**Hand-over after the visit to the bedroom retailer**

They need an eight-drawer dresser for the main bedroom, to stand with their pale, open-grained wooden beds. They want a classic piece with moulded details, and handles with a hand-worked look. We would make 600 a year.

**Room**
- No wider than 1,900 mm and no higher than 1,150 mm.
- Nothing further than 570 mm from the wall with the drawers shut.
- Two people deliver it: 100 kg at most.

**Use**
- Some drawers are for small things, the rest for folded knitwear.
- Each drawer holds 8 kg of clothes. One may be overfilled to 40 kg without coming apart.
- Each drawer opens at least 300 mm, with 30 N or less at one central handle. A handle takes 150 N downwards.
- Owners sort laundry with everything open, so all eight drawers must be free to stand open together, full, on a level floor.
- The top carries 45 kg anywhere.
- Gaps round the drawers are even, 3 mm at most, and can be reset.

**Safety**
- It must meet ASTM F2057-23 before it is fixed to anything. The hardest case is a 27.2 kg child's weight on an open drawer, with the rear feet raised 11 mm as on carpet.
- The standard also wants a wall restraint in the box. Their customers' walls have studs at 406 mm (16 in) centres.

**Surroundings**
- Heated bedrooms, dry in winter and humid in summer, on boards or carpet.

**Price**
- It sells at about 3,200 dollars, so it has to leave us for 1,500 or less.

**Who makes it**
- Our own cabinet factory, with solid-wood and panel machining, CNC routing, veneering, bending, upholstery and a spray line. Our regular suppliers cover castings, sheet metal, turned parts, bar stock, moulded plastics, glass, plating and furniture hardware.

## Design

## What settles the design

Clothes weigh little. The hard case is a child on an open top drawer while the other seven are out too. That sets the balance of the whole piece and pulls against the 100 kg limit. Next come the 30 N opening force, the overfilled drawer and the gaps, which must survive a wide span and changing humidity.

## Four rows of two

| Choice | Taken | Rejected, and why |
|---|---|---|
| Drawer layout | two columns of four | One column with the same openings is 1,813 mm high, against 1,150. Four columns of two leave drawers 316 wide inside openings 374 high, so clothes lie in deep piles. |
| Running gear | full-extension ball slides | Wood on wood needs about 13 kg × 9.81 × 0.35 = 45 N, against 30. |
| Slide length | 350 mm | 450 brings the piece 610 from the wall, against 570. 400 fits, but 350 already opens further than the 300 asked, and a deeper case and drawers add mass against the 100 kg limit. |
| Balance | steel at the rear | See below. |

The openings are 756 wide. Three rows are 181 high and the top row is 158, for small things. Inside, a drawer is 704 wide and 319 long, with 144 or 121 mm above its bottom.

## Standing up by itself

The case turns about the front edge of the front glides. The face of an open top drawer is 0.359 m ahead of that edge, and the raised rear adds about 0.026 m. The child therefore overturns with 27.2 × 9.81 × 0.385 = 103 N m.

- **An interlock** that lets out one drawer at a time is light, but owners want all eight open.
- **A deeper case** can grow by only 60 mm. That moves about 90 kg of furniture back some 30 mm, which gains at most 90 × 9.81 × 0.03 = 26 N m. It isn't enough.
- **Two steel bars** behind the lowest drawers weigh 16.5 kg each. They give 33 × 9.81 × 0.40 = 129 N m.

I take the bars. With all drawers out and empty, I estimate that about 143 N m is left to hold the case down. Without the bars only some 14 would remain. They cost the mass target, and I put safety first. Each is 700 × 150 × 20, stands on the rear bottom rail and is held through the back by four M6 screws.

Two straps tie the rear top rail to the wall as a second safeguard. Their brackets are 812 apart, which is two stud spaces.

## The middle of a 1.5 m span

The inner slides of both columns hang on a centre frame. With 8 kg in each drawer and about 5 kg of drawer, it carries 8 × 13 × 9.81 / 2 = 510 N. All the long rails together have a second moment of about 0.96 million mm⁴. Over 1,536 mm they would sag 4.0 mm (FL³/48EI, E = 10 GPa) and tilt both columns inwards.

So a sill joins the two bottom rails at mid-span and stands on a fifth foot with a levelling screw. Bearers between the posts, and between the centre uprights, carry the slides. The drawer rails divide the front and tie the posts to the upright, but carry no slides.

## Gaps that can be reset

Shut fronts have 2 mm all round. Three screws in upright slots hold each inner channel to its drawer. Two cams in level slots set the height, by up to 1 mm either way, and a screw through each cam locks it. Plain locking screws would need new pilot holes at every reset. Only 16 mm from their neighbours, they would also be close for 4 mm screws, so the cams stand 32 away. With 0.1 mm of play round the screw and 0.1 round the cam, a drawer can drop 0.2 mm.

Two loose 0.5 mm shims lie behind each inner channel. One moved across to the other side shifts the drawer by 0.5 mm, and both by 1 mm. The boxes are 2 mm narrower than the slides need, to make room for them. To reset a drawer, the owner lifts it out, slackens the channel screws, turns the cams with a screwdriver or moves shims, and tightens the screws again.

The sides join the front in stopped dovetails that run up from its lower edge, so weight on the front tightens them. The bottom lies in grooves on three sides. Its rear edge would otherwise hang on a glue line in peel, so four screws hold it up to the drawer's back. If that edge takes half of 40 kg, each screw takes 392 / 2 / 4 = 49 N.

## A classic look that doesn't move

Oak matches the beds under a thin white coat and matt lacquer. A solid oak top 470 deep would move about 5 mm over four points of moisture (0.25% a point). Wide faces are therefore oak-veneered plywood in solid oak frames or edging.

The front posts stand 9 mm proud of the rails and are reeded. The crown, the base and the front of the top follow that step.

The handle is a solid dimpled bar 12 across, with 19 mm behind it for fingers. At 150 N the weakest section of each 8 mm post, beside its tapped hole, sees 75 × 21 / 47 = 34 MPa, or 150 × 21 / 47 = 67 if the whole pull comes over one post. Cast A356 yields at about 85, even without heat treatment.

## Pieces and how they are made

The price aim keeps solid oak for what shows or is narrow, puts plywood in the drawer boxes, and makes the ballast from stock bar.

| Pieces | Material | Process | What it asks of the shape |
|---|---|---|---|
| Posts, rails, uprights, bearers, sill, corner blocks, stiffeners, top edging | oak | planed, sawn, routed | mortises relieved for square tenons; grain along the length |
| Crown, base, beads, frame strips | oak | profiled; all but the base mitred | simple sections with long glue faces |
| Legs, centre foot | oak | sawn to shape, bored | flat tapers on the legs |
| Top panel, drawer fronts (18); end panels (9) | oak-veneered plywood | sawn, routed | edges that show covered by solid oak |
| Drawer sides and backs (12), case back (9), bottoms and dust panel (6) | plywood | sawn, routed | a 2 mm neck on each dovetail tongue, so that the board can lie flat under the cutter |
| Counterweights | S235 flat bar | sawn, drilled, tapped, painted | a stock section |
| Shims (0.5) | galvanised steel sheet | punched | slots open below, so that a shim lifts out past slack screws |
| Handles, 4,800 a year | aluminium A356 | gravity die casting, drilled, tapped, tumbled, nickel plated | one parting plane, no undercuts |

Pressure die-cast zinc is usual for handles. A solid 12 mm bar tends to be porous in that process, and a gravity die suits 4,800 a year.

**Bought:** slides with height cams, rated 45 kg a pair, screws, washers, dowels, T-nuts, hanger bolt, glides, levelling foot, warning labels and wall restraint.

## Order of assembly

1. Build the centre frame: front bottom rail, sill, dust panel, front upright, other front rails, centre bearers, rear upright and rear rails.
2. Glue up each end and bring it onto the rail tenons.
3. Add the corner blocks, the leg dowels, the end runs of base and crown, the top, and then the front runs. Glue on the legs, each on two dowels that run through the base into the post. Fit the glides and the centre foot.
4. Finish the case, screw in the slides while the rear is open, then fit the counterweights and the back.
5. Build and finish the drawers, and stick a label in each top one. Hang the drawers, measure the gaps, take them out, set the cams and shims, and hang them again.

## Check against the brief

| Target | Verdict |
|---|---|
| 1,900 wide, 1,150 high | met: 1,696 and 1,016 |
| 570 from the wall | met: 510 to the front of the top |
| 100 kg | **missed**: about 124 kg, 33 of it ballast. With the drawers carried in separately, the case is 124 − 8 × 5 = 84 kg; may the limit count per lift? I ask the retailer |
| Opening 300 mm | met: 350 |
| Opening force 30 N | to be tested; it depends on the slide's catch |
| 8 kg in each drawer | met by calculation: about 13 kg with the drawer, against the slides' 45, and 78 × 319 / 8 / 4,224 = 0.7 MPa in the drawer bottom, where plywood bears about 10 for long |
| 40 kg in one drawer | to be tested; about 45 kg with the drawer, which is all that the slides are rated for. It also turns each of the four cams with 45 × 9.81 / 4 × 1 = 110 N mm, which the grip of the locking screw must hold |
| Handle, 150 N down | 34 MPa in its posts, or 67 if one takes it all; the joint to the drawer is to be tested |
| 45 kg on the top | to be tested on the 26 mm overhang at the ends, where the edging is only butt-glued; over one rail at mid-bay, 441 × 768 / 4 / 12,500 = 6.8 MPa |
| All drawers full and open, level floor | to be tested: 8 × 8 × 9.81 × 0.176 = 110 N m against an estimated 160 |
| ASTM F2057-23, unfixed | to be tested: 103 N m against an estimated 143. The labels must also carry the warning text that the standard sets; whether 90 × 60 mm has room for it beside my own words is still to be laid out |
| Gaps of 3 mm at most, which can be reset | met: 2 as set, up to about 2.3 with the play of the cams or half a shim, and 2.5 under the 50 mm top rail once it has shrunk by 1% (50 × 0.01 / 2 = 0.25); cams reset the height and shims the sides, each by 1 mm either way |
| Studs at 406 | met: brackets 812 apart, 2 × 406 |
| Wall restraint in the box | included; its supplier must still show that it meets ASTM F3096, as F2057 asks |
| 1,500 dollars | not costed; plywood boxes, stock bar and one drawer bottom for all eight serve it |

**Weak spots**
- A child on the dresser while every drawer is full and open still needs the wall straps. So do 10 kg loads in all eight drawers on carpet. The child and 8 kg in each drawer overturn with up to 103 + 8 × 8 × 9.81 × (0.176 + 0.026) = 230 N m on carpet, against about 143, which leaves the two straps, 0.97 m up, to hold 87 / 0.97 = 90 N. So a lasting label inside each top drawer says, and the instructions open with the same words: "Fix both straps to wall studs before you fill the drawers. A child who climbs on full, open drawers can tip this dresser over." The label doesn't remove the hazard, which stays open. More ballast or an interlock would reduce it, but one adds mass and the other stops all eight drawers opening together, so I ask the retailer which way to go.
- The corner feet don't adjust, so a bad floor needs packing.
- The handle screws are at 108 mm centres, so common 128 mm handles won't fit as replacements.

The model that follows doesn't meet the 100 kg. I hold back its release until the retailer has answered on that and on the tipping hazard above, the tests in the table are passed, the wall restraint is shown to meet ASTM F3096 and the piece is costed against the 1,500 dollars. If the limit counts the whole dresser, 24 kg has to come off without upsetting the balance, and how is still to be worked out.

design.py (build123d, millimetres) builds the pieces and their assembly, and ends with product, the parts list, where each made piece names the folder of its shop programs. Its other words: bodies: what moves as one, the first standing still; joins: how the copies of a body hold; joints: a tree, each at 0 in the pose drawn; stops: copies that meet at the end of a range; order: each copy with the way it comes from, and how far; show: about six seconds of the product at work; comes_out: pulls right out; carries: the load of its use; yearly: how many are made in a year; spec: the ratings, loads, sizes and flows of such a product. Part 1 of 2:

FILE: design.py
from math import radians, tan

from build123d import *


# Case. Left-handed pieces have hand = -1, right-handed ones +1.
WIDTH, DEPTH, HEIGHT = 1644, 444, 1016
POST, SETBACK, ARRIS = 54, 9, 1.5
GLIDE_D, GLIDE_H, LEG_H, LEG_TOE = 18, 6, 118, 36
BASE_T, BASE_OVER = 15, 6
LOW_RAIL, MID_RAIL, TOP_RAIL, UPRIGHT = 36, 24, 50, 24
DEEP, SHALLOW = 181, 158  # heights of the drawer openings
TOP_T, TOP_OVER, TOP_BEVEL, EDGING = 18, 26, 1, 40
CROWN_H, CROWN_OUT, CROWN_COVE, CROWN_BAND = 24, 20, 15, 5
FIELD_W, FIELD_DEPTH, REED_PITCH, REED_R, REED_GAP, REED_DEPTH, QUIRKS = 36, 1, 6, 2, 1, 1.8, 6
FIELD_R = 1.5  # round corners of the reeded field
RECESS, BEAD = 6, 4
FOOT, FOOT_Y, FOOT_LIFT = 38, 270, 10
RAIL_D, PANEL_T, BACK_T, THIN_PLY = 30, 9, 9, 6
BEARER_H, BEARER_T, SILL_W, SILL_T = 45, 18, 60, 24
BLOCK, BLOCK_T, BLOCK_TOE, BLOCK_HOLE = 100, 20, 10, 42  # corner blocks

WEIGHT_L, WEIGHT_H, WEIGHT_T, WEIGHT_PITCH = 700, 150, 20, (560, 90)  # 16.5 kg of flat bar each
WEIGHT_THREAD, WEIGHT_DRILL, WEIGHT_HOLE, WEIGHT_SCREW_L = 6, 5, 6.6, 25  # M6

# Joints and fixings
FIT, END_GAP, CLEAR, CUTTER_R = 0.1, 0.5, 2, 4  # glue line, end play, notch play, mortise corners
TENON, TENON_W, SHOULDER, END_TENON, RELIEF_R = 24, 16, 7, 27, 3
GROOVE, HOUSING, REBATE, LEDGE_END = 10, 15, 12, 20
TAIL_CUTTER, TAIL_ANGLE, TAIL_TAPER, TAIL_STOP = 10, 76, 0.5, 8  # stopped, tapered sliding dovetails
FRONT_TAIL, BACK_TAIL, TAIL_GAP = 8, 6, 0.3
NECK = 2  # straight neck of each tongue: room for the cutter, with the board lying flat
DOWEL_D, DOWEL_L, DOWEL_HOLE, DOWEL_OFF = 10, 80, 10.1, 15  # two from each leg, through the base into the post
SCREW_D, SCREW_L, BACK_SCREW_L, SCREW_PILOT, SCREW_HOLE = 3.5, 35, 30, 2.5, 4
LONG_D, LONG_L, PILOT, HOLE = 4, 65, 2.8, 4.5  # top screws, and the holes for all 4 mm screws
BOLT_D, BOLT_PITCH, BOLT_L, BOLT_OUT, BOLT_PILOT = 8, 1.25, 60, 13, 6  # M8 hanger bolt of the centre foot
NUT_D, NUT_L, NUT_SEAT, FLANGE_D, FLANGE_T, FLANGE_BORE = 10, 11, 13, 22, 1.5, 23  # M8 T-nuts
LEVELLER_D, LEVELLER_AF, STEM_L, NAIL_D, NAIL_L, NAIL_PILOT = 22, 17, 25, 2, 15, 1.8  # spanner flats, stem and nail
TOP_SCREWS, BACK_SCREWS = (-600, -200, 200, 600), (-700, -250, 250, 700)
BASE_SCREWS, UPRIGHT_SCREWS = (-140, 0, 140), (270, 600)

# Two tip restraints, each a strap between a bracket on the case and one on a wall stud
BRACKET_XS, WALL_GAP, WALL_DROP = (-406, 406), 40, 51  # studs at 16 in centres
BRACKET_W, BRACKET_T, BRACKET_OUT, BRACKET_DROP, BRACKET_BAR, STRAP_W, STRAP_T = 20, 2, 16, 18, 4, 9, 2

# Drawers, from the lowest row up
OPEN, MIDDLE_OUT = (328, 294, 264, 225), (130, 132, 66, 104)
GAP, FRONT_T, FACE_T = 2, 24, 18
STRIP_W, STRIP_COVE, STRIP_LIP = 19, 5, 4
WALL, SIDE_DROP, BACK_INSET = 12, 15, 19
FLOOR_Z, FLOOR_GROOVE, STIFFENER_W, STIFFENER_T = 10, 6, 40, 9
BOTTOM_SCREWS = (-210, -70, 70, 210)  # hold the bottom's rear edge up to the drawer's back
BOTTOM_SCREW_D, BOTTOM_SCREW_L, BOTTOM_PILOT, BOTTOM_HOLE = 3, 25, 2, 3.5
PULL_L, PULL_CENTRES, PULL_OUT, BAR_D, TIP_D, TIP_L = 150, 108, 25, 12, 9, 9  # 4 1/4 in centres
STEM_D, ROSE_D, ROSE_H = 8, 12, 2
DIMPLE_R, DIMPLE_DEPTH, DIMPLE_PITCH, DIMPLES, DIMPLE_ROWS = 9, 0.45, 8, 15, (-70, -24, 24, 70)
PULL_THREAD, PULL_TAP, TAP_DRILL, TAP_RUNOUT, PULL_SCREW_L = 4, 14, 3.3, 2.5, 30  # M4
WASHER_BORE, WASHER_D, WASHER_T = 4.3, 12, 1  # ISO 7093, so that the screw heads don't crush the plywood

# Slides: 350 mm full-extension ball slides of the 45.7 x 12.7 section, drawn to fill their 13 mm of side space
SLIDE_L, INNER_STAGE, SIDE_SPACE, SLIDE_BACK, STEEL = 350, 200, 13, 2, 1.2
OUTER_H, MIDDLE_H, INNER_H, SLIDE_HOLE, SLIDE_SLOT = 45.7, 33, 24, 4.6, 9.5
OUTER_X, MIDDLE_X, INNER_X = (0, 10.5), (3.8, 11.3), (6, SIDE_SPACE)
CAP_L, WINDOW_Y, WINDOW_L, WINDOW_H = 16, 42, 16, 10
LUG, LUG_Y, LEVER_L = 6, 26, 34  # stops
CASE_HOLES, SECOND_HOLE = (35, 259, 323), 16
DRAWER_HOLES = (50, 185.5, 306)  # upright slots
LOCK_HOLES = (82, 274)  # level slots, in which cams set the drawer's height
CAM_D, CAM_OFF, CAM_BORE, CAM_SLOT = 8, 1, 4.2, 11
COLLAR_D, COLLAR_T, COLLAR_NOTCH = 12, 0.8, 1.5
SHIMS, SHIM_T, SHIM_Y, SHIM_Z = 2, 0.5, (43, 313), (-5, 15)  # behind each inner channel, to set the drawer sideways
CASE_SCREW_L, DRAWER_SCREW_L = 16, 12

LABEL_L, LABEL_H, LABEL_T, LABEL_Y, LABEL_Z = 90, 60, 0.2, 70, 25  # warning inside each top drawer

# Worked out from the above
HANDS = (-1, 1)
UP, DOWN, FRONT, REAR = (0, 0, 1), (0, 0, -1), (0, -1, 0), (0, 1, 0)
INSIDE = WIDTH / 2 - POST
POST_X, POST_Y = (WIDTH - POST) / 2, (DEPTH - POST) / 2
BASE_Z = GLIDE_H + LEG_H
CASE_Z = BASE_Z + BASE_T
TOP_Z = HEIGHT - TOP_T
CASE_H = TOP_Z - CASE_Z
END_SPAN, END_T = DEPTH - 2 * POST, PANEL_T + 2 * RECESS
END_X = (WIDTH - END_T) / 2
FIELD_H = CASE_H - LOW_RAIL - TOP_RAIL
FIELD_Z = LOW_RAIL + FIELD_H / 2
UPRIGHT_D, BEARER_L = POST - SETBACK, END_SPAN + 2 * (HOUSING - END_GAP)
RAIL_SPAN = DEPTH - 2 * (SETBACK + RAIL_D)
ROWS = [(LOW_RAIL + row * (DEEP + MID_RAIL) + h / 2, h) for row, h in enumerate((DEEP, DEEP, DEEP, SHALLOW))]
REAR_RAILS = [(LOW_RAIL / 2, LOW_RAIL), (CASE_H - TOP_RAIL / 2, TOP_RAIL)]
MID_RAILS = [(z + (h + MID_RAIL) / 2, MID_RAIL) for z, h in ROWS[:3]]
OPENING = INSIDE - UPRIGHT / 2
COLUMN_X = (OPENING + UPRIGHT) / 2
SIDE_X = OPENING / 2 - SIDE_SPACE - SHIMS * SHIM_T - WALL / 2
MARGIN = GAP + STRIP_LIP
BACK_Y = SLIDE_L - BACK_INSET - WALL / 2
SLIDE_Y = SETBACK + FRONT_T + SLIDE_BACK
MIDDLE_STAGE = SLIDE_L - INNER_STAGE
TOP_X = WIDTH / 2 + TOP_OVER
CORNER_X = WIDTH / 2 - END_T
TAIL_SLOPE = tan(radians(90 - TAIL_ANGLE))
DOWEL_DEPTH = (DOWEL_L - BASE_T) / 2 + 1
WEIGHT_Z = LOW_RAIL + WEIGHT_H / 2
QUIRK_XS = [(i - (QUIRKS - 1) / 2) * REED_PITCH for i in range(QUIRKS)]
QUIRK_L = FIELD_H - REED_PITCH
BLOCK_SCREWS = [(sx * (CORNER_X - BLOCK_HOLE), DEPTH / 2 + sy * (RAIL_SPAN / 2 - BLOCK_HOLE))
                for sy in HANDS for sx in HANDS]
BACK_HOLES = ([(x, z) for z, _ in REAR_RAILS for x in BACK_SCREWS] + [(0, z) for z in UPRIGHT_SCREWS]
              + [(x, REAR_RAILS[1][0]) for x in BRACKET_XS])
WEIGHT_HOLES = [(sx * WEIGHT_PITCH[0] / 2, 0, sz * WEIGHT_PITCH[1] / 2) for sx in HANDS for sz in HANDS]
WEIGHT_SCREWS = [(hand * COLUMN_X + x, 0, WEIGHT_Z + z) for hand in HANDS for x, _, z in WEIGHT_HOLES]


def span(x, y, z):
    """A box as three (low, high) pairs; a single number is a size centred on the origin."""
    return [tuple(sorted(v)) if isinstance(v, tuple) else (-v / 2, v / 2) for v in (x, y, z)]


def about(middle, size):
    return middle - size / 2, middle + size / 2


def block(box, axis=None, radius=ARRIS, mode=Mode.ADD):
    """Adds a box to the piece being built, with its edges along axis rounded."""
    with BuildPart() as solid:
        with Locations(tuple(low for low, _ in box)):
            Box(*[high - low for low, high in box], align=Align.MIN)
        if axis:
            fillet(solid.edges().filter_by(axis), radius)
    add(solid.part, mode=mode)


def rout(boxes, axis=None, radius=CUTTER_R):
    for box in boxes:
        block(box, axis, radius, Mode.SUBTRACT)


def bore(points, along, d, depth, countersink=None):
    with Locations(*[Plane(point, z_dir=-Vector(along)) for point in points]):
        if countersink:
            CounterSinkHole(d / 2, countersink / 2, depth, 90)
        else:
            Hole(d / 2, depth)


def board(box, axis=None, cuts=(), holes=()):
    """A plain wooden piece: a blank, square cuts and holes."""
    with BuildPart() as piece:
        block(box, axis)
        rout(cuts)
        for row in holes:
            bore(*row)
    return piece.part


# Posts stand on their origin, with the show face (rear posts: the back's rebate) toward -y.
POST_BLANK = span(POST, POST, (0, CASE_H))
FIELD = span(FIELD_W, (-POST / 2, FIELD_DEPTH - POST / 2), about(FIELD_Z, FIELD_H))


def rail_mortise(x, z, h):
    """Fits the tenon on both cheeks and in height. The cutter runs on along the grain at each cheek, to clear the square corners."""
    y, h, relief = SETBACK + SHOULDER + (TENON_W - POST) / 2, h / 2 + 2 * FIT, 2 * (RELIEF_R + FIT)
    return [span(x, about(y, TENON_W + 2 * FIT), about(z, h))] + [
        span(x, about(y + side * (TENON_W / 2 - RELIEF_R), relief), about(z, h + relief)) for side in HANDS]


def post_cuts(hand, front):
    face, slot = POST / 2, about(hand * (END_X - POST_X), PANEL_T + 2 * FIT)
    ends = (-GROOVE, LOW_RAIL - GROOVE + CUTTER_R), (CASE_H - TOP_RAIL + GROOVE - CUTTER_R, CASE_H + GROOVE)
    return {
        "panel groove": [span(slot, (face - GROOVE, face), (0, CASE_H))],
        "end rail mortises": [span(slot, (face - END_TENON - END_GAP, face), z) for z in ends],
        "bearer housings": [span((-hand * POST, hand * (BEARER_T - face)), (face - HOUSING, face),
                                 about(z, BEARER_H + 2 * FIT)) for z, _ in ROWS],
        "long rail mortises": [box for z, h in REAR_RAILS + (MID_RAILS if front else [])
                               for box in rail_mortise((-hand * face, hand * (TENON + END_GAP - face)), z, h)],
        "back rebate": [] if front else [span((-hand * face, hand * (REBATE - face)), (-face, BACK_T - face), (0, CASE_H))]}


def dowel_holes(hand, way):
    """Two holes on the diagonal of a post (way UP) or a leg (DOWN), clear of the mortises."""
    return [(hand * side * DOWEL_OFF, -side * DOWEL_OFF, 0) for side in HANDS], way, DOWEL_HOLE, DOWEL_DEPTH


def quirk():
    """The stopped groove between two reeds."""
    rim = REED_GAP / 2 + REED_R
    with BuildPart() as groove:
        with BuildSketch(Plane.XZ):
            SlotCenterToCenter(QUIRK_L, 2 * rim, rotation=90)
        extrude(amount=REED_R)
        with BuildPart(mode=Mode.SUBTRACT) as reeds:
            with BuildSketch(Plane.XZ.offset(REED_R)):
                Rectangle(FIELD_W, CASE_H)
                SlotCenterToCenter(QUIRK_L, REED_GAP, rotation=90, mode=Mode.SUBTRACT)
            extrude(amount=-2 * REED_R)
            fillet(reeds.faces().sort_by(Axis.Y)[0].inner_wires()[0].edges(), REED_R)
    return groove.part


def make_post(hand, front):
    cuts = post_cuts(hand, front)
    with BuildPart() as post:
        block(POST_BLANK, Axis.Z)
        rout(cuts["panel groove"] + cuts["back rebate"])
        rout(cuts["end rail mortises"] + cuts["bearer housings"], Axis.Y)
        rout(cuts["long rail mortises"], Axis.X, RELIEF_R)
        bore(*dowel_holes(hand, UP))
        if front:
            rout([FIELD], Axis.Y, FIELD_R)
            groove = quirk()
            with Locations(*[(x, FIELD_DEPTH + REED_DEPTH - POST / 2, FIELD_Z) for x in QUIRK_XS]):
                add(groove, mode=Mode.SUBTRACT)
    return post.part


# End rails lie along y, with the grooved edge at z = 0; the lower one is fitted upside down.
END_GROOVE = span(PANEL_T + 2 * FIT, END_SPAN + 2 * END_TENON, (0, GROOVE))
BASE_PILOTS = [(0, y, LOW_RAIL) for y in BASE_SCREWS], DOWN, SCREW_PILOT, SCREW_L - BASE_T + 1
END_PANEL = span(PANEL_T, END_SPAN + 2 * (GROOVE - END_GAP), FIELD_H + 2 * (GROOVE - END_GAP))
BEAD_SECTION = [(0, 0), (BEAD, 0), (BEAD, 1), (1, BEAD), (0, BEAD)]


def end_rail_blank(height):
    return span(END_T, END_SPAN + 2 * END_TENON, (0, height))


def end_cheeks(height, side):
    return [span((side * PANEL_T / 2, side * END_T / 2), (end * END_SPAN / 2, end * DEPTH / 2), (0, height)) for end in HANDS]


def make_end_rail(height):
    return board(end_rail_blank(height), cuts=[END_GROOVE] + end_cheeks(height, -1) + end_cheeks(height, 1),
                 holes=[BASE_PILOTS] if height == LOW_RAIL else [])


def make_end_panel():
    return board(END_PANEL)


def mitre_frame(length):
    """Mitres both ends of a strip that lies along x on its outer face."""
    for end in HANDS:
        split(bisect_by=Plane((end * length / 2, 0, 0), z_dir=(end, 0, 1)), keep=Keep.BOTTOM)


def make_bead(length):
    with BuildPart() as bead:
        with BuildSketch(Plane.YZ):
            Polygon(*BEAD_SECTION, align=None)
        extrude(amount=length / 2, both=True)
        mitre_frame(length)
    return bead.part


# Long rails lie along x, with the outer face at y = 0.
def rail_blank(height):
    return span(2 * (INSIDE + TENON), (0, RAIL_D), height)


def rail_cuts(height):
    ends = [(end * INSIDE, end * (INSIDE + TENON)) for end in HANDS]
    floor = SILL_T - height / 2
    groove = span(WIDTH, (RAIL_D - GROOVE, RAIL_D), (floor, floor + THIN_PLY + 2 * FIT))
    return {
        "outer shoulders": [span(x, (0, SHOULDER), height) for x in ends],
        "upper cheeks": [span(x, (0, RAIL_D), (height / 4, height / 2)) for x in ends],
        "lower cheeks": [span(x, (0, RAIL_D), (-height / 2, -height / 4)) for x in ends],
        "inner shoulders": [span(x, (SHOULDER + TENON_W, RAIL_D), height) for x in ends],
        "halving": [span(UPRIGHT + 2 * FIT, (RAIL_D / 2, RAIL_D), height)],
        "dust panel groove": [groove] if height == LOW_RAIL else []}


def rail_holes(height, rear):
    holes = []
    if height == TOP_RAIL:
        holes.append(([(x, RAIL_D / 2, -height / 2) for x in TOP_SCREWS], UP, HOLE, height, 2 * LONG_D))
    if rear:
        xs = BACK_SCREWS + (BRACKET_XS if height == TOP_RAIL else ())
        holes.append(([(-x, 0, 0) for x in xs], REAR, SCREW_PILOT, BACK_SCREW_L - BACK_T + 1))
    return holes


def make_rail(height, rear=False):
    return board(rail_blank(height), cuts=sum(rail_cuts(height).values(), []), holes=rail_holes(height, rear))


# The uprights stand on the sill, and are halved over the rails from inside the case.
UPRIGHT_BLANK = span(UPRIGHT, (0, UPRIGHT_D), (SILL_T, CASE_H - END_GAP))
UPRIGHT_HOUSINGS = [span(UPRIGHT, (UPRIGHT_D - HOUSING, UPRIGHT_D), about(z, BEARER_H + 2 * FIT)) for z, _ in ROWS]
UPRIGHT_PILOTS = [(0, 0, z) for z in UPRIGHT_SCREWS], REAR, SCREW_PILOT, BACK_SCREW_L - BACK_T + 1


def upright_halvings(front):
    return [span(UPRIGHT, (0, RAIL_D / 2), about(z, h + 2 * FIT)) for z, h in REAR_RAILS + (MID_RAILS if front else [])]


def make_upright(front):
    return board(UPRIGHT_BLANK, cuts=UPRIGHT_HOUSINGS + upright_halvings(front), holes=[] if front else [UPRIGHT_PILOTS])


# Slide bearers. The slide on the centre bearer's right face takes its second holes, so that the screws miss each other.
BEARER_SECTION = [(-BEARER_H / 2, 0), (BEARER_H / 2, 0), (BEARER_H / 2, BEARER_T - CUTTER_R),
                  (BEARER_H / 2 - CUTTER_R, BEARER_T), (CUTTER_R - BEARER_H / 2, BEARER_T), (-BEARER_H / 2, BEARER_T - CUTTER_R)]
CENTRE_BEARER = span(UPRIGHT, BEARER_L, BEARER_H)


def bearer_pilots(x, way, shift=0):
    return [(x, SLIDE_Y - DEPTH / 2 + y + shift, 0) for y in CASE_HOLES], (way, 0, 0), PILOT, CASE_SCREW_L - END_GAP


CENTRE_PILOTS = [bearer_pilots(-UPRIGHT / 2, 1), bearer_pilots(UPRIGHT / 2, -1, SECOND_HOLE)]


def make_side_bearer():
    with BuildPart() as bearer:
        with BuildSketch(Plane.ZX):
            Polygon(*BEARER_SECTION, align=None)
        extrude(amount=BEARER_L / 2, both=True)
        bore(*bearer_pilots(0, 1))
    return bearer.part


def make_centre_bearer():
    return board(CENTRE_BEARER, holes=CENTRE_PILOTS)


# The sill joins the bottom rails at mid-span and takes the centre foot.
SILL = span(SILL_W, RAIL_SPAN + RAIL_D - 2 * END_GAP, (0, SILL_T))
# The T-nut's barrel stops short of the underside, so that the foot clamps on wood.
SILL_HOLES = [([(0, FOOT_Y - DEPTH / 2, SILL_T)], DOWN, d, depth) for d, depth in ((FLANGE_BORE, SILL_T - NUT_SEAT), (NUT_D, SILL_T))]


def sill_cheeks(side):
    return [span((side * UPRIGHT / 2, side * SILL_W / 2), (end * RAIL_SPAN / 2, end * DEPTH / 2), (0, SILL_T)) for end in HANDS]


def make_sill():
    return board(SILL, cuts=sill_cheeks(-1) + sill_cheeks(1), holes=SILL_HOLES)


DUST_PANEL = span(2 * (CORNER_X - END_GAP), RAIL_SPAN + 2 * (GROOVE - END_GAP), (0, THIN_PLY))
DUST_NOTCHES = [span(x, (end * (END_SPAN / 2 - CLEAR), end * DEPTH / 2), (0, THIN_PLY)) for end in HANDS
                for x in ((-WIDTH / 2, CLEAR - INSIDE), UPRIGHT + 2 * CLEAR, (INSIDE - CLEAR, WIDTH / 2))]


def make_dust_panel():
    with BuildPart() as panel:
        block(DUST_PANEL)
        rout(DUST_NOTCHES, Axis.Z)
    return panel.part


BACK = span(2 * (INSIDE + REBATE - END_GAP), (-BACK_T, 0), (END_GAP, CASE_H - END_GAP))
BACK_SCREW_HOLES = [(x, 0, z) for x, z in BACK_HOLES], FRONT, SCREW_HOLE, BACK_T, 2 * SCREW_D
BACK_WEIGHT_HOLES = WEIGHT_SCREWS, FRONT, WEIGHT_HOLE, BACK_T


def make_back():
    return board(BACK, holes=[BACK_SCREW_HOLES, BACK_WEIGHT_HOLES])

def make_counterweight():
    """Stands on the rear bottom rail behind a lowest drawer, screwed to the back, which is at y = 0."""
    with BuildPart() as weight:
        block(span(WEIGHT_L, (-WEIGHT_T, 0), WEIGHT_H))
        bore(WEIGHT_HOLES, FRONT, WEIGHT_THREAD, WEIGHT_T)
    return weight.part


# A corner block lies between a top rail and an end rail, notched round the post.
BLOCK_OUTLINE = [(0, 0), (BLOCK, 0), (BLOCK, BLOCK_TOE), (BLOCK_TOE, BLOCK), (0, BLOCK)]
BLOCK_NOTCH = span((-POST, POST - END_T + CLEAR), (-POST, UPRIGHT_D - RAIL_D + CLEAR), BLOCK_T)
BLOCK_HOLES = [([(BLOCK_HOLE, BLOCK_HOLE, side * BLOCK_T / 2)], (0, 0, -side), SCREW_HOLE, BLOCK_T, 2 * SCREW_D) for side in HANDS]


def make_corner_block():
    with BuildPart() as corner:
        with BuildSketch():
            Polygon(*BLOCK_OUTLINE, align=None)
        extrude(amount=BLOCK_T / 2, both=True)
        rout([BLOCK_NOTCH], Axis.Z)
        for row in BLOCK_HOLES:
            bore(*row)
    return corner.part


# The top is a veneered panel in solid edging; y = 0 is the face of the posts.
TOP_PANEL = span(2 * (TOP_X - EDGING), (POST, DEPTH), (0, TOP_T))
TOP_REBATE = span(2 * TOP_X, (POST, POST + REBATE + END_GAP), (0, TOP_T / 2))
TOP_PILOTS = [([(x, DEPTH - SETBACK - RAIL_D / 2, 0) for x in TOP_SCREWS], UP, PILOT, LONG_L - TOP_RAIL + END_GAP),
              ([(x, y, 0) for x, y in BLOCK_SCREWS], UP, SCREW_PILOT, SCREW_L - BLOCK_T + END_GAP)]
FRONT_EDGING = span(2 * TOP_X, (-TOP_OVER, POST + REBATE), (0, TOP_T))

BREAKFRONT = span(2 * (INSIDE - TOP_OVER), (-TOP_OVER, SETBACK - TOP_OVER), (0, TOP_T))
LEDGE = span(2 * TOP_X, (POST, POST + REBATE), (TOP_T / 2, TOP_T))
LEDGE_ENDS = [span((end * (TOP_X - EDGING - LEDGE_END), end * WIDTH), (POST, DEPTH), (0, TOP_T / 2)) for end in HANDS]
EDGING_PILOTS = [(x, SETBACK + RAIL_D / 2, 0) for x in TOP_SCREWS], UP, PILOT, LONG_L - TOP_RAIL + END_GAP
END_EDGING = span((0, EDGING), DEPTH - POST, (0, TOP_T))


def make_top_panel():
    return board(TOP_PANEL, cuts=[TOP_REBATE], holes=TOP_PILOTS)


def make_front_edging():
    with BuildPart() as edging:
        block(FRONT_EDGING)
        rout([BREAKFRONT, LEDGE])
        rout(LEDGE_ENDS, Axis.Z)
        chamfer(edging.edges().group_by(Axis.Z)[-1].sort_by(Axis.Y)[:-1], TOP_BEVEL)
        bore(*EDGING_PILOTS)
    return edging.part


def make_end_edging():
    with BuildPart() as edging:
        block(END_EDGING)
        chamfer(edging.edges().group_by(Axis.Z)[-1].sort_by(Axis.X)[-1], TOP_BEVEL)
    return edging.part


# Crown runs lie along x, with the back at y = 0 and the top at z = 0.
def cove(place, length):
    """Cuts the crown's cove from the piece being built."""
    with BuildSketch(Plane.YZ) as hollow:
        with Locations((-CROWN_OUT, -CROWN_BAND - CROWN_H)):
            SlotOverall(2 * CROWN_H, 2 * CROWN_COVE, rotation=90)
    extrude(place * hollow.sketch, amount=length, both=True, mode=Mode.SUBTRACT)


def make_crown(length, left, right):
    """An end is 1 for an outside mitre, -1 for an inside one and 0 if square."""
    with BuildPart() as crown:
        with BuildSketch():
            Polygon((-length / 2 - left * CROWN_OUT, -CROWN_OUT), (length / 2 + right * CROWN_OUT, -CROWN_OUT),
                    (length / 2, 0), (-length / 2, 0), align=None)
        extrude(amount=CROWN_H, dir=DOWN)
        cove(Location(), length)
    return crown.part


def make_crown_cap(hand):
    """The crown across a post, with its short return to the front run."""
    face, nose = POST / 2, POST / 2 + CROWN_OUT
    with BuildPart() as cap:
        with BuildSketch():
            Polygon((-nose, -CROWN_OUT), (nose, -CROWN_OUT), (face, 0), (-face, 0), (-face, SETBACK),
                    (-nose, SETBACK - CROWN_OUT), align=None)
        extrude(amount=CROWN_H, dir=DOWN)
        cove(Location(), POST)
        cove(Pos(-face, 0, 0) * Rot(0, 0, -90), POST)
    return cap.part if hand > 0 else cap.part.mirror(Plane.YZ)


# Base moulding, legs and centre foot
BASE_END = span(POST + 2 * BASE_OVER, (-DEPTH / 2 - BASE_OVER, DEPTH / 2), (0, BASE_T))
BASE_FRONT = span(2 * (INSIDE - BASE_OVER), (-BASE_OVER, RAIL_D), (0, BASE_T))
BOLT_HOLE = [(0, 0, 0)], DOWN, BOLT_PILOT, BOLT_L - BOLT_OUT + 1
NAIL_HOLE = [(0, 0, -LEG_H)], UP, NAIL_PILOT, NAIL_L + 1
CENTRE_FOOT = span(FOOT, FOOT, (FOOT_LIFT - CASE_Z, 0))
LEVELLER_HOLE = [(0, 0, FOOT_LIFT - CASE_Z)], UP, NUT_D, STEM_L + CLEAR


def base_dowels(hand):
    return [(x, end * (POST_Y - y), 0) for end in HANDS for x, y, _ in dowel_holes(hand, UP)[0]], UP, DOWEL_HOLE, BASE_T


def base_holes(hand):
    return [(hand * (END_X - POST_X), y, 0) for y in BASE_SCREWS], UP, SCREW_HOLE, BASE_T, 2 * SCREW_D


def make_base_end(hand):
    return board(BASE_END, Axis.Y, holes=[base_dowels(hand), base_holes(hand)])


def make_base_front():
    return board(BASE_FRONT, Axis.X)


def make_leg():
    with BuildPart() as leg:
        for z, size in (0, POST), (-LEG_H, LEG_TOE):
            with BuildSketch(Plane.XY.offset(z)):
                Rectangle(size, size)
        loft()
        chamfer(leg.edges().group_by(Axis.Z)[1], ARRIS)
        bore(*NAIL_HOLE)
        bore(*dowel_holes(1, DOWN))
    return leg.part


def make_centre_foot():
    return board(CENTRE_FOOT, Axis.Z, holes=[BOLT_HOLE, LEVELLER_HOLE])


# Drawer pieces, for an opening of height h: y = 0 is the back of the front, z = 0 the middle of the opening.
PULL_HOLES = [(end * PULL_CENTRES / 2, 0, 0) for end in HANDS], FRONT, HOLE, FACE_T
DRAWER_BOTTOM = span(2 * (SIDE_X - WALL / 2 + FLOOR_GROOVE - END_GAP), (END_GAP - FLOOR_GROOVE, BACK_Y + WALL / 2), (0, THIN_PLY))
BOTTOM_HOLES = [(x, BACK_Y, 0) for x in BOTTOM_SCREWS], UP, BOTTOM_HOLE, THIN_PLY, 2 * BOTTOM_SCREW_D
STIFFENER = span(STIFFENER_W, (0, BACK_Y + WALL / 2), (-STIFFENER_T, 0))


def floor_z(h):
    return MARGIN - h / 2 + FLOOR_Z


def floor_groove(x, y, h):
    return span(x, y, (floor_z(h), floor_z(h) + THIN_PLY + 2 * FIT))


def tail_radius(depth, mode):
    """Half the width of a dovetail's narrow end, at this depth short of its floor."""
    return TAIL_CUTTER / 2 - depth * TAIL_SLOPE - (FIT if mode == Mode.ADD else 0)


def dovetail(shoulder, way, depth, heights, mode):
    """An upright dovetail that runs from a shoulder along way: added as a tongue, or subtracted as its housing.
    It narrows from the first height to the second, so it goes in loose and tightens; there the housing ends round, the tongue square."""
    mouth, stop = heights
    across = Plane((*shoulder, stop), x_dir=(0, 0, mouth - stop), z_dir=way)
    length, tongue, sections = abs(mouth - stop), mode == Mode.ADD, []
    for along in (NECK, depth) if tongue else (0, depth + TAIL_GAP):
        r = tail_radius(depth + TAIL_GAP - along, mode)
        with BuildSketch(across.offset(along), mode=Mode.PRIVATE) as section:
            with BuildLine():
                if not tongue:
                    ThreePointArc((0, r), (-r, 0), (0, -r))
                Polyline((0, -r), (length, -r - TAIL_TAPER), (length, r + TAIL_TAPER), (0, r), close=tongue)
            make_face()
        sections.append(section.sketch)
    loft(sections, ruled=True, mode=mode)
    if tongue:
        with BuildSketch(Plane(across.origin, x_dir=across.x_dir, z_dir=-across.y_dir), mode=Mode.PRIVATE) as neck:
            with BuildLine():
                ThreePointArc((0, NECK), (NECK / 2, NECK / 2), (0, 0))
                Polyline((0, 0), (length, 0), (length, NECK), (0, NECK))
            make_face()
        extrude(neck.sketch, amount=tail_radius(depth + TAIL_GAP, mode), both=True)


def front_tail(h):
    """The sides slide up into the front until their lower edges are flush with it; the bottom then keys them to it."""
    return MARGIN - h / 2, h / 2 - SIDE_DROP - TAIL_STOP


def back_tail(h):
    """The back slides down into the sides until it stands on the bottom."""
    return h / 2 - SIDE_DROP, floor_z(h) + THIN_PLY + TAIL_STOP


def front_blank(h):
    return span(OPENING - 2 * MARGIN, (-FACE_T, 0), h - 2 * MARGIN)


def front_groove(h):
    return floor_groove(2 * SIDE_X, (-FLOOR_GROOVE, 0), h)


def make_drawer_front(h):
    with BuildPart() as front:
        block(front_blank(h))
        rout([front_groove(h)])
        for hand in HANDS:
            dovetail((hand * SIDE_X, 0), FRONT, FRONT_TAIL, front_tail(h), Mode.SUBTRACT)
        bore(*PULL_HOLES)
    return front.part


def strip_blank(length):
    return span(length, (-FRONT_T, 0), (0, STRIP_W))


def strip_rebate(length):
    return span(length, (-FACE_T, 0), (STRIP_LIP, STRIP_W))


def make_frame_strip(length):
    with BuildPart() as strip:
        block(strip_blank(length), Axis.X)
        rout([strip_rebate(length)])
        with Locations((0, -FRONT_T, STRIP_W)):
            Cylinder(STRIP_COVE, length, rotation=(0, 90, 0), mode=Mode.SUBTRACT)
        mitre_frame(length)
    return strip.part


def side_heights(h):
    return MARGIN - h / 2, h / 2 - SIDE_DROP


def side_groove(h, hand):
    return floor_groove((-hand * WALL / 2, hand * (FLOOR_GROOVE - WALL / 2)), (-FRONT_TAIL, SLIDE_L), h)


def side_pilots(hand, holes):
    return [(hand * WALL / 2, SLIDE_BACK + y, 0) for y in holes], (-hand, 0, 0), PILOT, DRAWER_SCREW_L - STEEL


def make_drawer_side(h, hand):
    with BuildPart() as side:
        block(span(WALL, (0, SLIDE_L), side_heights(h)))
        dovetail((0, 0), FRONT, FRONT_TAIL, front_tail(h), Mode.ADD)
        dovetail((-hand * WALL / 2, BACK_Y), (hand, 0, 0), BACK_TAIL, back_tail(h), Mode.SUBTRACT)
        rout([side_groove(h, hand)])
        bore(*side_pilots(hand, [*DRAWER_HOLES, *LOCK_HOLES]))
    return side.part


def back_heights(h):
    return floor_z(h) + THIN_PLY, h / 2 - SIDE_DROP


def back_pilots(h):
    return [(x, 0, back_heights(h)[0]) for x in BOTTOM_SCREWS], UP, BOTTOM_PILOT, BOTTOM_SCREW_L - THIN_PLY + 1


def make_drawer_back(h):
    with BuildPart() as back:
        block(span(2 * SIDE_X - WALL, WALL, back_heights(h)))
        for hand in HANDS:
            dovetail((hand * (SIDE_X - WALL / 2), 0), (hand, 0, 0), BACK_TAIL, back_tail(h), Mode.ADD)
        bore(*back_pilots(h))
    return back.part


def make_drawer_bottom():
    return board(DRAWER_BOTTOM, holes=[BOTTOM_HOLES])


def make_stiffener():
    return board(STIFFENER)


def turned(*profile):
    """A round solid about z, from the (radius, z) corners of its outline."""
    with BuildPart() as solid:
        with BuildSketch(Plane.XZ):
            Polygon(*profile, align=None)
        revolve(axis=Axis.Z)
    return solid.part


def make_pull(tapped=True):
    """A solid, round hammered bar with plain stepped tips, on two posts that stand on y = 0."""
    end = PULL_L / 2
    half = [(BAR_D / 2, end - TIP_L - 1), (TIP_D / 2, end - TIP_L), (TIP_D / 2, end - ARRIS),
            (TIP_D / 2 - ARRIS, end), (0, end)]
    bar = turned(*[(r, -z) for r, z in reversed(half)], *half)
    post = turned((0, 0), (ROSE_D / 2, 0), (ROSE_D / 2, ROSE_H), (STEM_D / 2, 2 * ROSE_H), (STEM_D / 2, PULL_OUT), (0, PULL_OUT))
    with BuildPart() as pull:
        with Locations(Pos(0, -PULL_OUT, 0) * Rot(0, 90, 0)):
            add(bar)
        with Locations(*[Pos(point) * Rot(90, 0, 0) for point in PULL_HOLES[0]]):
            add(post)
        fillet(pull.edges().filter_by(GeomType.CIRCLE).filter_by_position(Axis.Y, -2 * ROSE_H - FIT, -ROSE_H + FIT), 1)
        for row, angle in enumerate(DIMPLE_ROWS):
            with Locations(Pos(0, -PULL_OUT, 0) * Rot(angle, 0, 0) * Pos(0, DIMPLE_DEPTH - DIMPLE_R - BAR_D / 2, 0)):
                with GridLocations(DIMPLE_PITCH, 0, DIMPLES + row % 2, 1):
                    Sphere(DIMPLE_R, mode=Mode.SUBTRACT)
        if tapped:
            bore(PULL_HOLES[0], FRONT, TAP_DRILL, PULL_TAP + TAP_RUNOUT)
            bore(PULL_HOLES[0], FRONT, PULL_THREAD, PULL_TAP)
    return pull.part


# Bought parts. A slide's channels run along y from its front end, and x = 0 is the face of the case.
# Its balls, cages and hold-in catch are left out
def stop_lugs(x, y):
    for side in HANDS:
        block(span(x, (y, y + LUG), about(side * INNER_H / 2, LUG)))


def make_outer_channel():
    with BuildPart() as outer:
        block(span(OUTER_X, (0, SLIDE_L), OUTER_H), Axis.Y)
        rout([span((STEEL, SIDE_SPACE), (0, SLIDE_L - STEEL), MIDDLE_H + 2 * FIT),
              span((STEEL, SIDE_SPACE), (0, LUG_Y), OUTER_H - 2 * STEEL)])
        stop_lugs((STEEL, MIDDLE_X[0] - END_GAP), LUG_Y - LUG)
        bore([(0, y + shift, 0) for y in CASE_HOLES for shift in (0, SECOND_HOLE)], (1, 0, 0), SLIDE_HOLE, STEEL)
    return outer.part


def make_middle_channel():
    web, edge = MIDDLE_X
    with BuildPart() as middle:
        block(span(MIDDLE_X, (STEEL, SLIDE_L - STEEL), MIDDLE_H), Axis.Y)
        block(span((web - STEEL, edge), (STEEL, CAP_L), MIDDLE_H + 2 * STEEL), Axis.Y)  # end cap
        rout([span((web + STEEL, SIDE_SPACE), (0, SLIDE_L), INNER_H + 2 * FIT)])
        # Drawn right out, it has its second window over both front holes, and the other holes lie behind its end.
        rout([span((0, SIDE_SPACE), about(y, length), WINDOW_H)
              for y, length in ((WINDOW_Y, WINDOW_L), (WINDOW_Y + MIDDLE_STAGE, WINDOW_L + SECOND_HOLE))], Axis.X)
        stop_lugs((STEEL + END_GAP, web), LUG_Y + MIDDLE_STAGE)
        block(span((web, INNER_X[0] + 2 * STEEL), (CAP_L - LUG, CAP_L), INNER_H / 2))  # catches the release lever
    return middle.part


def make_inner_channel():
    web = SIDE_SPACE - STEEL
    with BuildPart() as inner:
        block(span(INNER_X, (0, SLIDE_L - CLEAR), INNER_H), Axis.Y, STEEL)
        rout([span((0, web), (STEEL, SLIDE_L), INNER_H - 4 * STEEL)])
        block(span((MIDDLE_X[0], web), (0, STEEL), INNER_H / 2))  # pushes the middle channel home
        block(span((INNER_X[0], web), (CAP_L + INNER_STAGE, CAP_L + INNER_STAGE + LEVER_L), INNER_H / 2))  # release lever
        rout([span((web, SIDE_SPACE), about(y, SLIDE_HOLE), SLIDE_SLOT) for y in DRAWER_HOLES], Axis.X, 2)
        rout([span((web, SIDE_SPACE), about(y, CAM_SLOT), CAM_D + 2 * FIT) for y in LOCK_HOLES], Axis.X, 2)
    return inner.part


def make_height_cam():
    """A collared disc with an off-centre hole at the origin for its locking screw; a screwdriver in the notch turns it."""
    disc = turned((0, FIT - STEEL), (CAM_D / 2, FIT - STEEL), (CAM_D / 2, 0), (COLLAR_D / 2, 0), (COLLAR_D / 2, COLLAR_T), (0, COLLAR_T))
    rim = -CAM_OFF - COLLAR_D / 2
    with BuildPart() as cam:
        with Locations((0, -CAM_OFF, 0)):
            add(disc)
        rout([span(COLLAR_NOTCH, (rim, rim + COLLAR_NOTCH), (0, COLLAR_T))])
        bore([(0, 0, COLLAR_T)], DOWN, CAM_BORE, COLLAR_T + STEEL)
    return cam.part


def make_shim():
    """Hangs on the screws of an inner channel, and lifts out once they are slack."""
    with BuildPart() as shim:
        block(span(SHIM_T, SHIM_Y, SHIM_Z))
        rout([span(SHIM_T, about(y, SLIDE_HOLE), (SHIM_Z[0], SLIDE_HOLE / 2)) for y in [*DRAWER_HOLES, *LOCK_HOLES]])
    return shim.part


def make_warning_label():
    with BuildPart() as label:
        block(span((0, LABEL_T), LABEL_L, LABEL_H))
    return label.part


def make_wood_screw(d, length):
    return turned((0, 0), (0, -length), (0.15, -length), (d / 2, 1.2 * d - length), (d / 2, -d / 2), (d, 0))


def make_slide_screw(length):
    return turned((0, 2.2), (0, -length), (2, 2 - length), (2, 0), (4, 0), (4, 1), (2.5, 2.2))


def make_pull_screw():
    return turned((0, 3.1), (0, -PULL_SCREW_L), (2, -PULL_SCREW_L), (2, 0), (4, 0), (4, 1.4), (2.5, 3.1))


def make_washer():
    return turned((WASHER_BORE / 2, 0), (WASHER_D / 2, 0), (WASHER_D / 2, WASHER_T), (WASHER_BORE / 2, WASHER_T))


def make_weight_screw():
    return turned((0, 4.6), (0, -WEIGHT_SCREW_L), (3, -WEIGHT_SCREW_L), (3, 0), (6, 0), (6, 2), (3.6, 4.6))


def make_dowel():
    r, end = DOWEL_D / 2, DOWEL_L / 2
    return turned((0, -end), (r - 1, -end), (r, 1 - end), (r, end - 1), (r - 1, end), (0, end))


def make_hanger_bolt():
    tip = BOLT_OUT - BOLT_L
    return turned((0, BOLT_OUT), (0, tip), (BOLT_D / 2, tip + BOLT_D), (BOLT_D / 2, BOLT_OUT))


def make_tee_nut():
    tip = FLANGE_T - NUT_L  # without the prongs that are pressed into the wood
    return turned((BOLT_D / 2, tip), (NUT_D / 2, tip), (NUT_D / 2, 0), (FLANGE_D / 2, 0), (FLANGE_D / 2, FLANGE_T), (BOLT_D / 2, FLANGE_T))


def make_pad(d, stem_d, stem_l):
    """A glide or the leveller: a round pad on the floor, with its nail or stem."""
    return turned((0, 0), (d / 2 - 1, 0), (d / 2, 1), (d / 2, GLIDE_H), (stem_d / 2, GLIDE_H),
                  (stem_d / 2, GLIDE_H + stem_l), (0, GLIDE_H + stem_l))


def make_leveller():
    with BuildPart() as leveller:
        add(make_pad(LEVELLER_D, BOLT_D, STEM_L))
        rout([span((side * LEVELLER_AF / 2, side * LEVELLER_D), LEVELLER_D, (0, GLIDE_H)) for side in HANDS])
    return leveller.part


def make_restraint_bracket():
    """An angle with its screw at the origin and a slot for the strap."""
    foot, bar = (-BRACKET_DROP, BRACKET_T - BRACKET_DROP), BRACKET_OUT - BRACKET_BAR
    with BuildPart() as bracket:
        block(span(BRACKET_W, (0, BRACKET_T), (-BRACKET_DROP, BRACKET_W / 2)))
        block(span(BRACKET_W, (0, BRACKET_OUT), foot))
        rout([span(STRAP_W + 2 * END_GAP, (bar - 2 * STRAP_T, bar), foot)])
        bore([(0, BRACKET_T, 0)], FRONT, SCREW_HOLE, BRACKET_T, 2 * SCREW_D)
    return bracket.part


def make_restraint_strap():
    """A loop drawn tight through the slots of both brackets, about its own middle."""
    tip, under = BRACKET_OUT - WALL_GAP / 2, WALL_DROP / 2 - BRACKET_DROP
    half = [(tip, under + BRACKET_T), (tip - BRACKET_BAR, under + BRACKET_T), (tip - BRACKET_BAR, under)]
    loop = half + [(-y, -z) for y, z in half]
    with BuildPart() as strap:  # without its locking head
        with BuildSketch(Plane.YZ):
            Polygon(*loop, align=None)
            offset(amount=STRAP_T)
            Polygon(*loop, align=None, mode=Mode.SUBTRACT)
        extrude(amount=STRAP_W / 2, both=True)
    return strap.part

# Places
HALF_TURN = Pos(0, DEPTH, 0) * Rot(0, 0, 180)  # about the middle of the case
ENDS = HALF_TURN, Location()  # left, right
FEET = [(sx * POST_X, DEPTH / 2 + sy * POST_Y) for sx in HANDS for sy in HANDS]
DRAWERS = [(hand * COLUMN_X, CASE_Z + z, h, OPEN[row], MIDDLE_OUT[row]) for row, (z, h) in enumerate(ROWS) for hand in HANDS]


def drawers(height=None):
    return [(Pos(x, SETBACK + FRONT_T - out, z), h) for x, z, h, out, _ in DRAWERS if height in (None, h)]


def slides(member):
    """The places of the outer (0), middle (1) or inner (2) channels, left then right of each drawer."""
    return [Pos(x, SLIDE_Y - (0, middle, out)[member], z) * Rot(0, turn, 0) * Pos(-OPENING / 2, 0, 0)
            for x, z, _, out, middle in DRAWERS for turn in (0, 180)]


def frame(size, turns):
    """The places of two opposite strips of a mitred frame."""
    return [Rot(0, turn, 0) * Pos(0, 0, -size / 2) for turn in turns]


if __name__ == "__main__":
    upper_end_rail, lower_end_rail, end_panel = make_end_rail(TOP_RAIL), make_end_rail(LOW_RAIL), make_end_panel()
    long_bead, short_bead, drawer_rail = make_bead(FIELD_H), make_bead(END_SPAN), make_rail(MID_RAIL)
    side_bearer, centre_bearer, corner_block = make_side_bearer(), make_centre_bearer(), make_corner_block()
    end_edging, leg, pull = make_end_edging(), make_leg(), make_pull()
    long_strip, drawer_bottom, stiffener = make_frame_strip(OPENING - 2 * GAP), make_drawer_bottom(), make_stiffener()
    fronts = {h: make_drawer_front(h) for h in (DEEP, SHALLOW)}
    strips = {h: make_frame_strip(h - 2 * GAP) for h in (DEEP, SHALLOW)}
    sides = {(h, hand): make_drawer_side(h, hand) for h in (DEEP, SHALLOW) for hand in HANDS}
    backs = {h: make_drawer_back(h) for h in (DEEP, SHALLOW)}
    outer, middle, inner = make_outer_channel(), make_middle_channel(), make_inner_channel()
    screw, back_screw = make_wood_screw(SCREW_D, SCREW_L), make_wood_screw(SCREW_D, BACK_SCREW_L)
    top_screw, pull_screw, washer = make_wood_screw(LONG_D, LONG_L), make_pull_screw(), make_washer()
    case_screw, drawer_screw = make_slide_screw(CASE_SCREW_L), make_slide_screw(DRAWER_SCREW_L)
    bottom_screw = make_wood_screw(BOTTOM_SCREW_D, BOTTOM_SCREW_L)
    height_cam, shim, warning_label = make_height_cam(), make_shim(), make_warning_label()
    dowel, tee_nut, glide = make_dowel(), make_tee_nut(), make_pad(GLIDE_D, NAIL_D, NAIL_L)

    counterweight, weight_screw = make_counterweight(), make_weight_screw()
    panel_faces = [end * Pos(WIDTH / 2 - RECESS, DEPTH / 2, CASE_Z + FIELD_Z) * Rot(0, 0, -90) for end in ENDS]
    top_rail, bottom_rail = Pos(0, SETBACK, TOP_Z - TOP_RAIL / 2), Pos(0, SETBACK, CASE_Z + LOW_RAIL / 2)
    upward, forward = Rot(180, 0, 0), Rot(-90, 0, 0)
    bracket, strap = make_restraint_bracket(), make_restraint_strap()
    on_case = [Pos(x, DEPTH, TOP_Z - TOP_RAIL / 2) for x in BRACKET_XS]
    on_wall = [at * Pos(0, WALL_GAP, -WALL_DROP) * upward for at in on_case]
    assembly = Compound(children=[
        Pos(-POST_X, POST / 2, CASE_Z) * make_post(-1, True),  # Left front post-1
        Pos(POST_X, POST / 2, CASE_Z) * make_post(1, True),  # Right front post-1
        HALF_TURN * Pos(POST_X, POST / 2, CASE_Z) * make_post(1, False),  # Left rear post-1
        HALF_TURN * Pos(-POST_X, POST / 2, CASE_Z) * make_post(-1, False),  # Right rear post-1
        *[end * Pos(END_X, DEPTH / 2, TOP_Z - TOP_RAIL) * upper_end_rail for end in ENDS],  # Upper end rail
        *[end * Pos(END_X, DEPTH / 2, CASE_Z + LOW_RAIL) * upward * lower_end_rail for end in ENDS],  # Lower end rail
        *[end * Pos(END_X, DEPTH / 2, CASE_Z + FIELD_Z) * end_panel for end in ENDS],  # End panel
        *[face * at * long_bead for face in panel_faces for at in frame(END_SPAN, (90, 270))],  # Long bead
        *[face * at * short_bead for face in panel_faces for at in frame(FIELD_H, (0, 180))],  # Short bead
        *[Pos(0, DEPTH / 2, CASE_Z + z) * Rot(0, turn, 0) * Pos(INSIDE, 0, 0) * side_bearer
          for turn in (180, 0) for z, _ in ROWS],  # Side bearer
        top_rail * make_rail(TOP_RAIL),  # Front top rail-1
        bottom_rail * make_rail(LOW_RAIL),  # Front bottom rail-1
        HALF_TURN * top_rail * make_rail(TOP_RAIL, rear=True),  # Rear top rail-1
        HALF_TURN * bottom_rail * make_rail(LOW_RAIL, rear=True),  # Rear bottom rail-1
        *[Pos(0, SETBACK, CASE_Z + z) * drawer_rail for z, _ in MID_RAILS],  # Drawer rail
        Pos(0, SETBACK, CASE_Z) * make_upright(True),  # Front upright-1
        HALF_TURN * Pos(0, SETBACK, CASE_Z) * make_upright(False),  # Rear upright-1
        *[Pos(0, DEPTH / 2, CASE_Z + z) * centre_bearer for z, _ in ROWS],  # Centre bearer
        Pos(0, DEPTH / 2, CASE_Z) * make_sill(),  # Sill-1
        Pos(0, DEPTH / 2, CASE_Z + SILL_T) * make_dust_panel(),  # Dust panel-1
        Pos(0, DEPTH, CASE_Z) * make_back(),  # Back-1
        *[Pos(hand * COLUMN_X, DEPTH - BACK_T, CASE_Z + WEIGHT_Z) * counterweight for hand in HANDS],  # Counterweight
        *[Pos(x, DEPTH, CASE_Z + z) * forward * weight_screw for x, _, z in WEIGHT_SCREWS],  # Weight screw
        *[side * Pos(0, SETBACK + RAIL_D, TOP_Z - BLOCK_T / 2) * Rot(0, turn, 0) * Pos(-CORNER_X, 0, 0) * corner_block
          for side, turn in ((Location(), 0), (Location(), 180), (HALF_TURN, 180), (HALF_TURN, 0))],  # Corner block
        Pos(0, 0, TOP_Z) * make_top_panel(),  # Top panel-1
        Pos(0, 0, TOP_Z) * make_front_edging(),  # Front edging-1
        *[Pos(0, (POST + DEPTH) / 2, TOP_Z) * Rot(0, 0, turn) * Pos(TOP_X - EDGING, 0, 0) * end_edging
          for turn in (180, 0)],  # End edging
        Pos(0, SETBACK, TOP_Z) * make_crown(2 * INSIDE, -1, -1),  # Front crown-1
        Pos(-WIDTH / 2, DEPTH / 2, TOP_Z) * Rot(0, 0, -90) * make_crown(DEPTH, 0, 1),  # Left crown-1
        Pos(WIDTH / 2, DEPTH / 2, TOP_Z) * Rot(0, 0, 90) * make_crown(DEPTH, 1, 0),  # Right crown-1
        Pos(-POST_X, 0, TOP_Z) * make_crown_cap(-1),  # Left crown cap-1
        Pos(POST_X, 0, TOP_Z) * make_crown_cap(1),  # Right crown cap-1
        Pos(-POST_X, DEPTH / 2, BASE_Z) * make_base_end(-1),  # Left base moulding-1
        Pos(POST_X, DEPTH / 2, BASE_Z) * make_base_end(1),  # Right base moulding-1
        Pos(0, SETBACK, BASE_Z) * make_base_front(),  # Front base moulding-1
        *[Pos(x, y, BASE_Z) * Rot(0, 0, turn) * leg for (x, y), turn in zip(FEET, (90, 0, 0, 90))],  # Leg
        *[Pos(hand * POST_X + x, DEPTH / 2 + y, BASE_Z + BASE_T / 2) * dowel
          for hand in HANDS for x, y, _ in base_dowels(hand)[0]],  # Leg dowel
        Pos(0, FOOT_Y, CASE_Z) * make_centre_foot(),  # Centre foot-1
        Pos(0, FOOT_Y, CASE_Z) * make_hanger_bolt(),  # Hanger bolt-1
        Pos(0, FOOT_Y, CASE_Z + NUT_SEAT) * tee_nut,  # Tee nut-1
        Pos(0, FOOT_Y, FOOT_LIFT) * upward * tee_nut,  # Tee nut-2
        *[Pos(x, y, 0) * glide for x, y in FEET],  # Glide
        Pos(0, FOOT_Y, 0) * make_leveller(),  # Leveller-1
        *[at * bracket for at in on_case + on_wall],  # Restraint bracket
        *[at * Pos(0, WALL_GAP / 2, -WALL_DROP / 2) * strap for at in on_case],  # Restraint strap
        *[Pos(x, DEPTH, CASE_Z + z) * forward * back_screw for x, z in BACK_HOLES[:-len(BRACKET_XS)]],  # Back screw
        *[at * Pos(0, BRACKET_T, 0) * forward * back_screw for at in on_case],  # Back screw
        *[Pos(x, y, TOP_Z - BLOCK_T) * upward * screw for x, y in BLOCK_SCREWS],  # Block screw
        *[Pos(hand * POST_X + x, DEPTH / 2 + y, BASE_Z) * upward * screw
          for hand in HANDS for x, y, _ in base_holes(hand)[0]],  # Base screw
        *[side * top_rail * Pos(x, RAIL_D / 2, -TOP_RAIL / 2) * upward * top_screw for side in ENDS for x in TOP_SCREWS],  # Top screw
        *[at * fronts[h] for at, h in drawers(DEEP)],  # Deep drawer front
        *[at * fronts[h] for at, h in drawers(SHALLOW)],  # Shallow drawer front
        *[at * edge * long_strip for at, h in drawers() for edge in frame(h - 2 * GAP, (0, 180))],  # Long frame strip
        *[at * edge * strips[h] for at, h in drawers(DEEP) for edge in frame(OPENING - 2 * GAP, (90, 270))],  # Deep frame strip
        *[at * edge * strips[h] for at, h in drawers(SHALLOW) for edge in frame(OPENING - 2 * GAP, (90, 270))],  # Shallow frame strip
        *[at * Pos(-SIDE_X, 0, 0) * sides[h, -1] for at, h in drawers(DEEP)],  # Deep left side
        *[at * Pos(SIDE_X, 0, 0) * sides[h, 1] for at, h in drawers(DEEP)],  # Deep right side
        *[at * Pos(-SIDE_X, 0, 0) * sides[h, -1] for at, h in drawers(SHALLOW)],  # Shallow left side
        *[at * Pos(SIDE_X, 0, 0) * sides[h, 1] for at, h in drawers(SHALLOW)],  # Shallow right side
        *[at * Pos(0, BACK_Y, 0) * backs[h] for at, h in drawers(DEEP)],  # Deep drawer back
        *[at * Pos(0, BACK_Y, 0) * backs[h] for at, h in drawers(SHALLOW)],  # Shallow drawer back
        *[at * Pos(0, 0, floor_z(h)) * drawer_bottom for at, h in drawers()],  # Drawer bottom
        *[at * Pos(x, BACK_Y, floor_z(h)) * upward * bottom_screw for at, h in drawers() for x in BOTTOM_SCREWS],  # Bottom screw
        *[at * Pos(0, 0, floor_z(h)) * stiffener for at, h in drawers()],  # Stiffener
        *[at * Pos(0, -FACE_T, 0) * pull for at, _ in drawers()],  # Pull
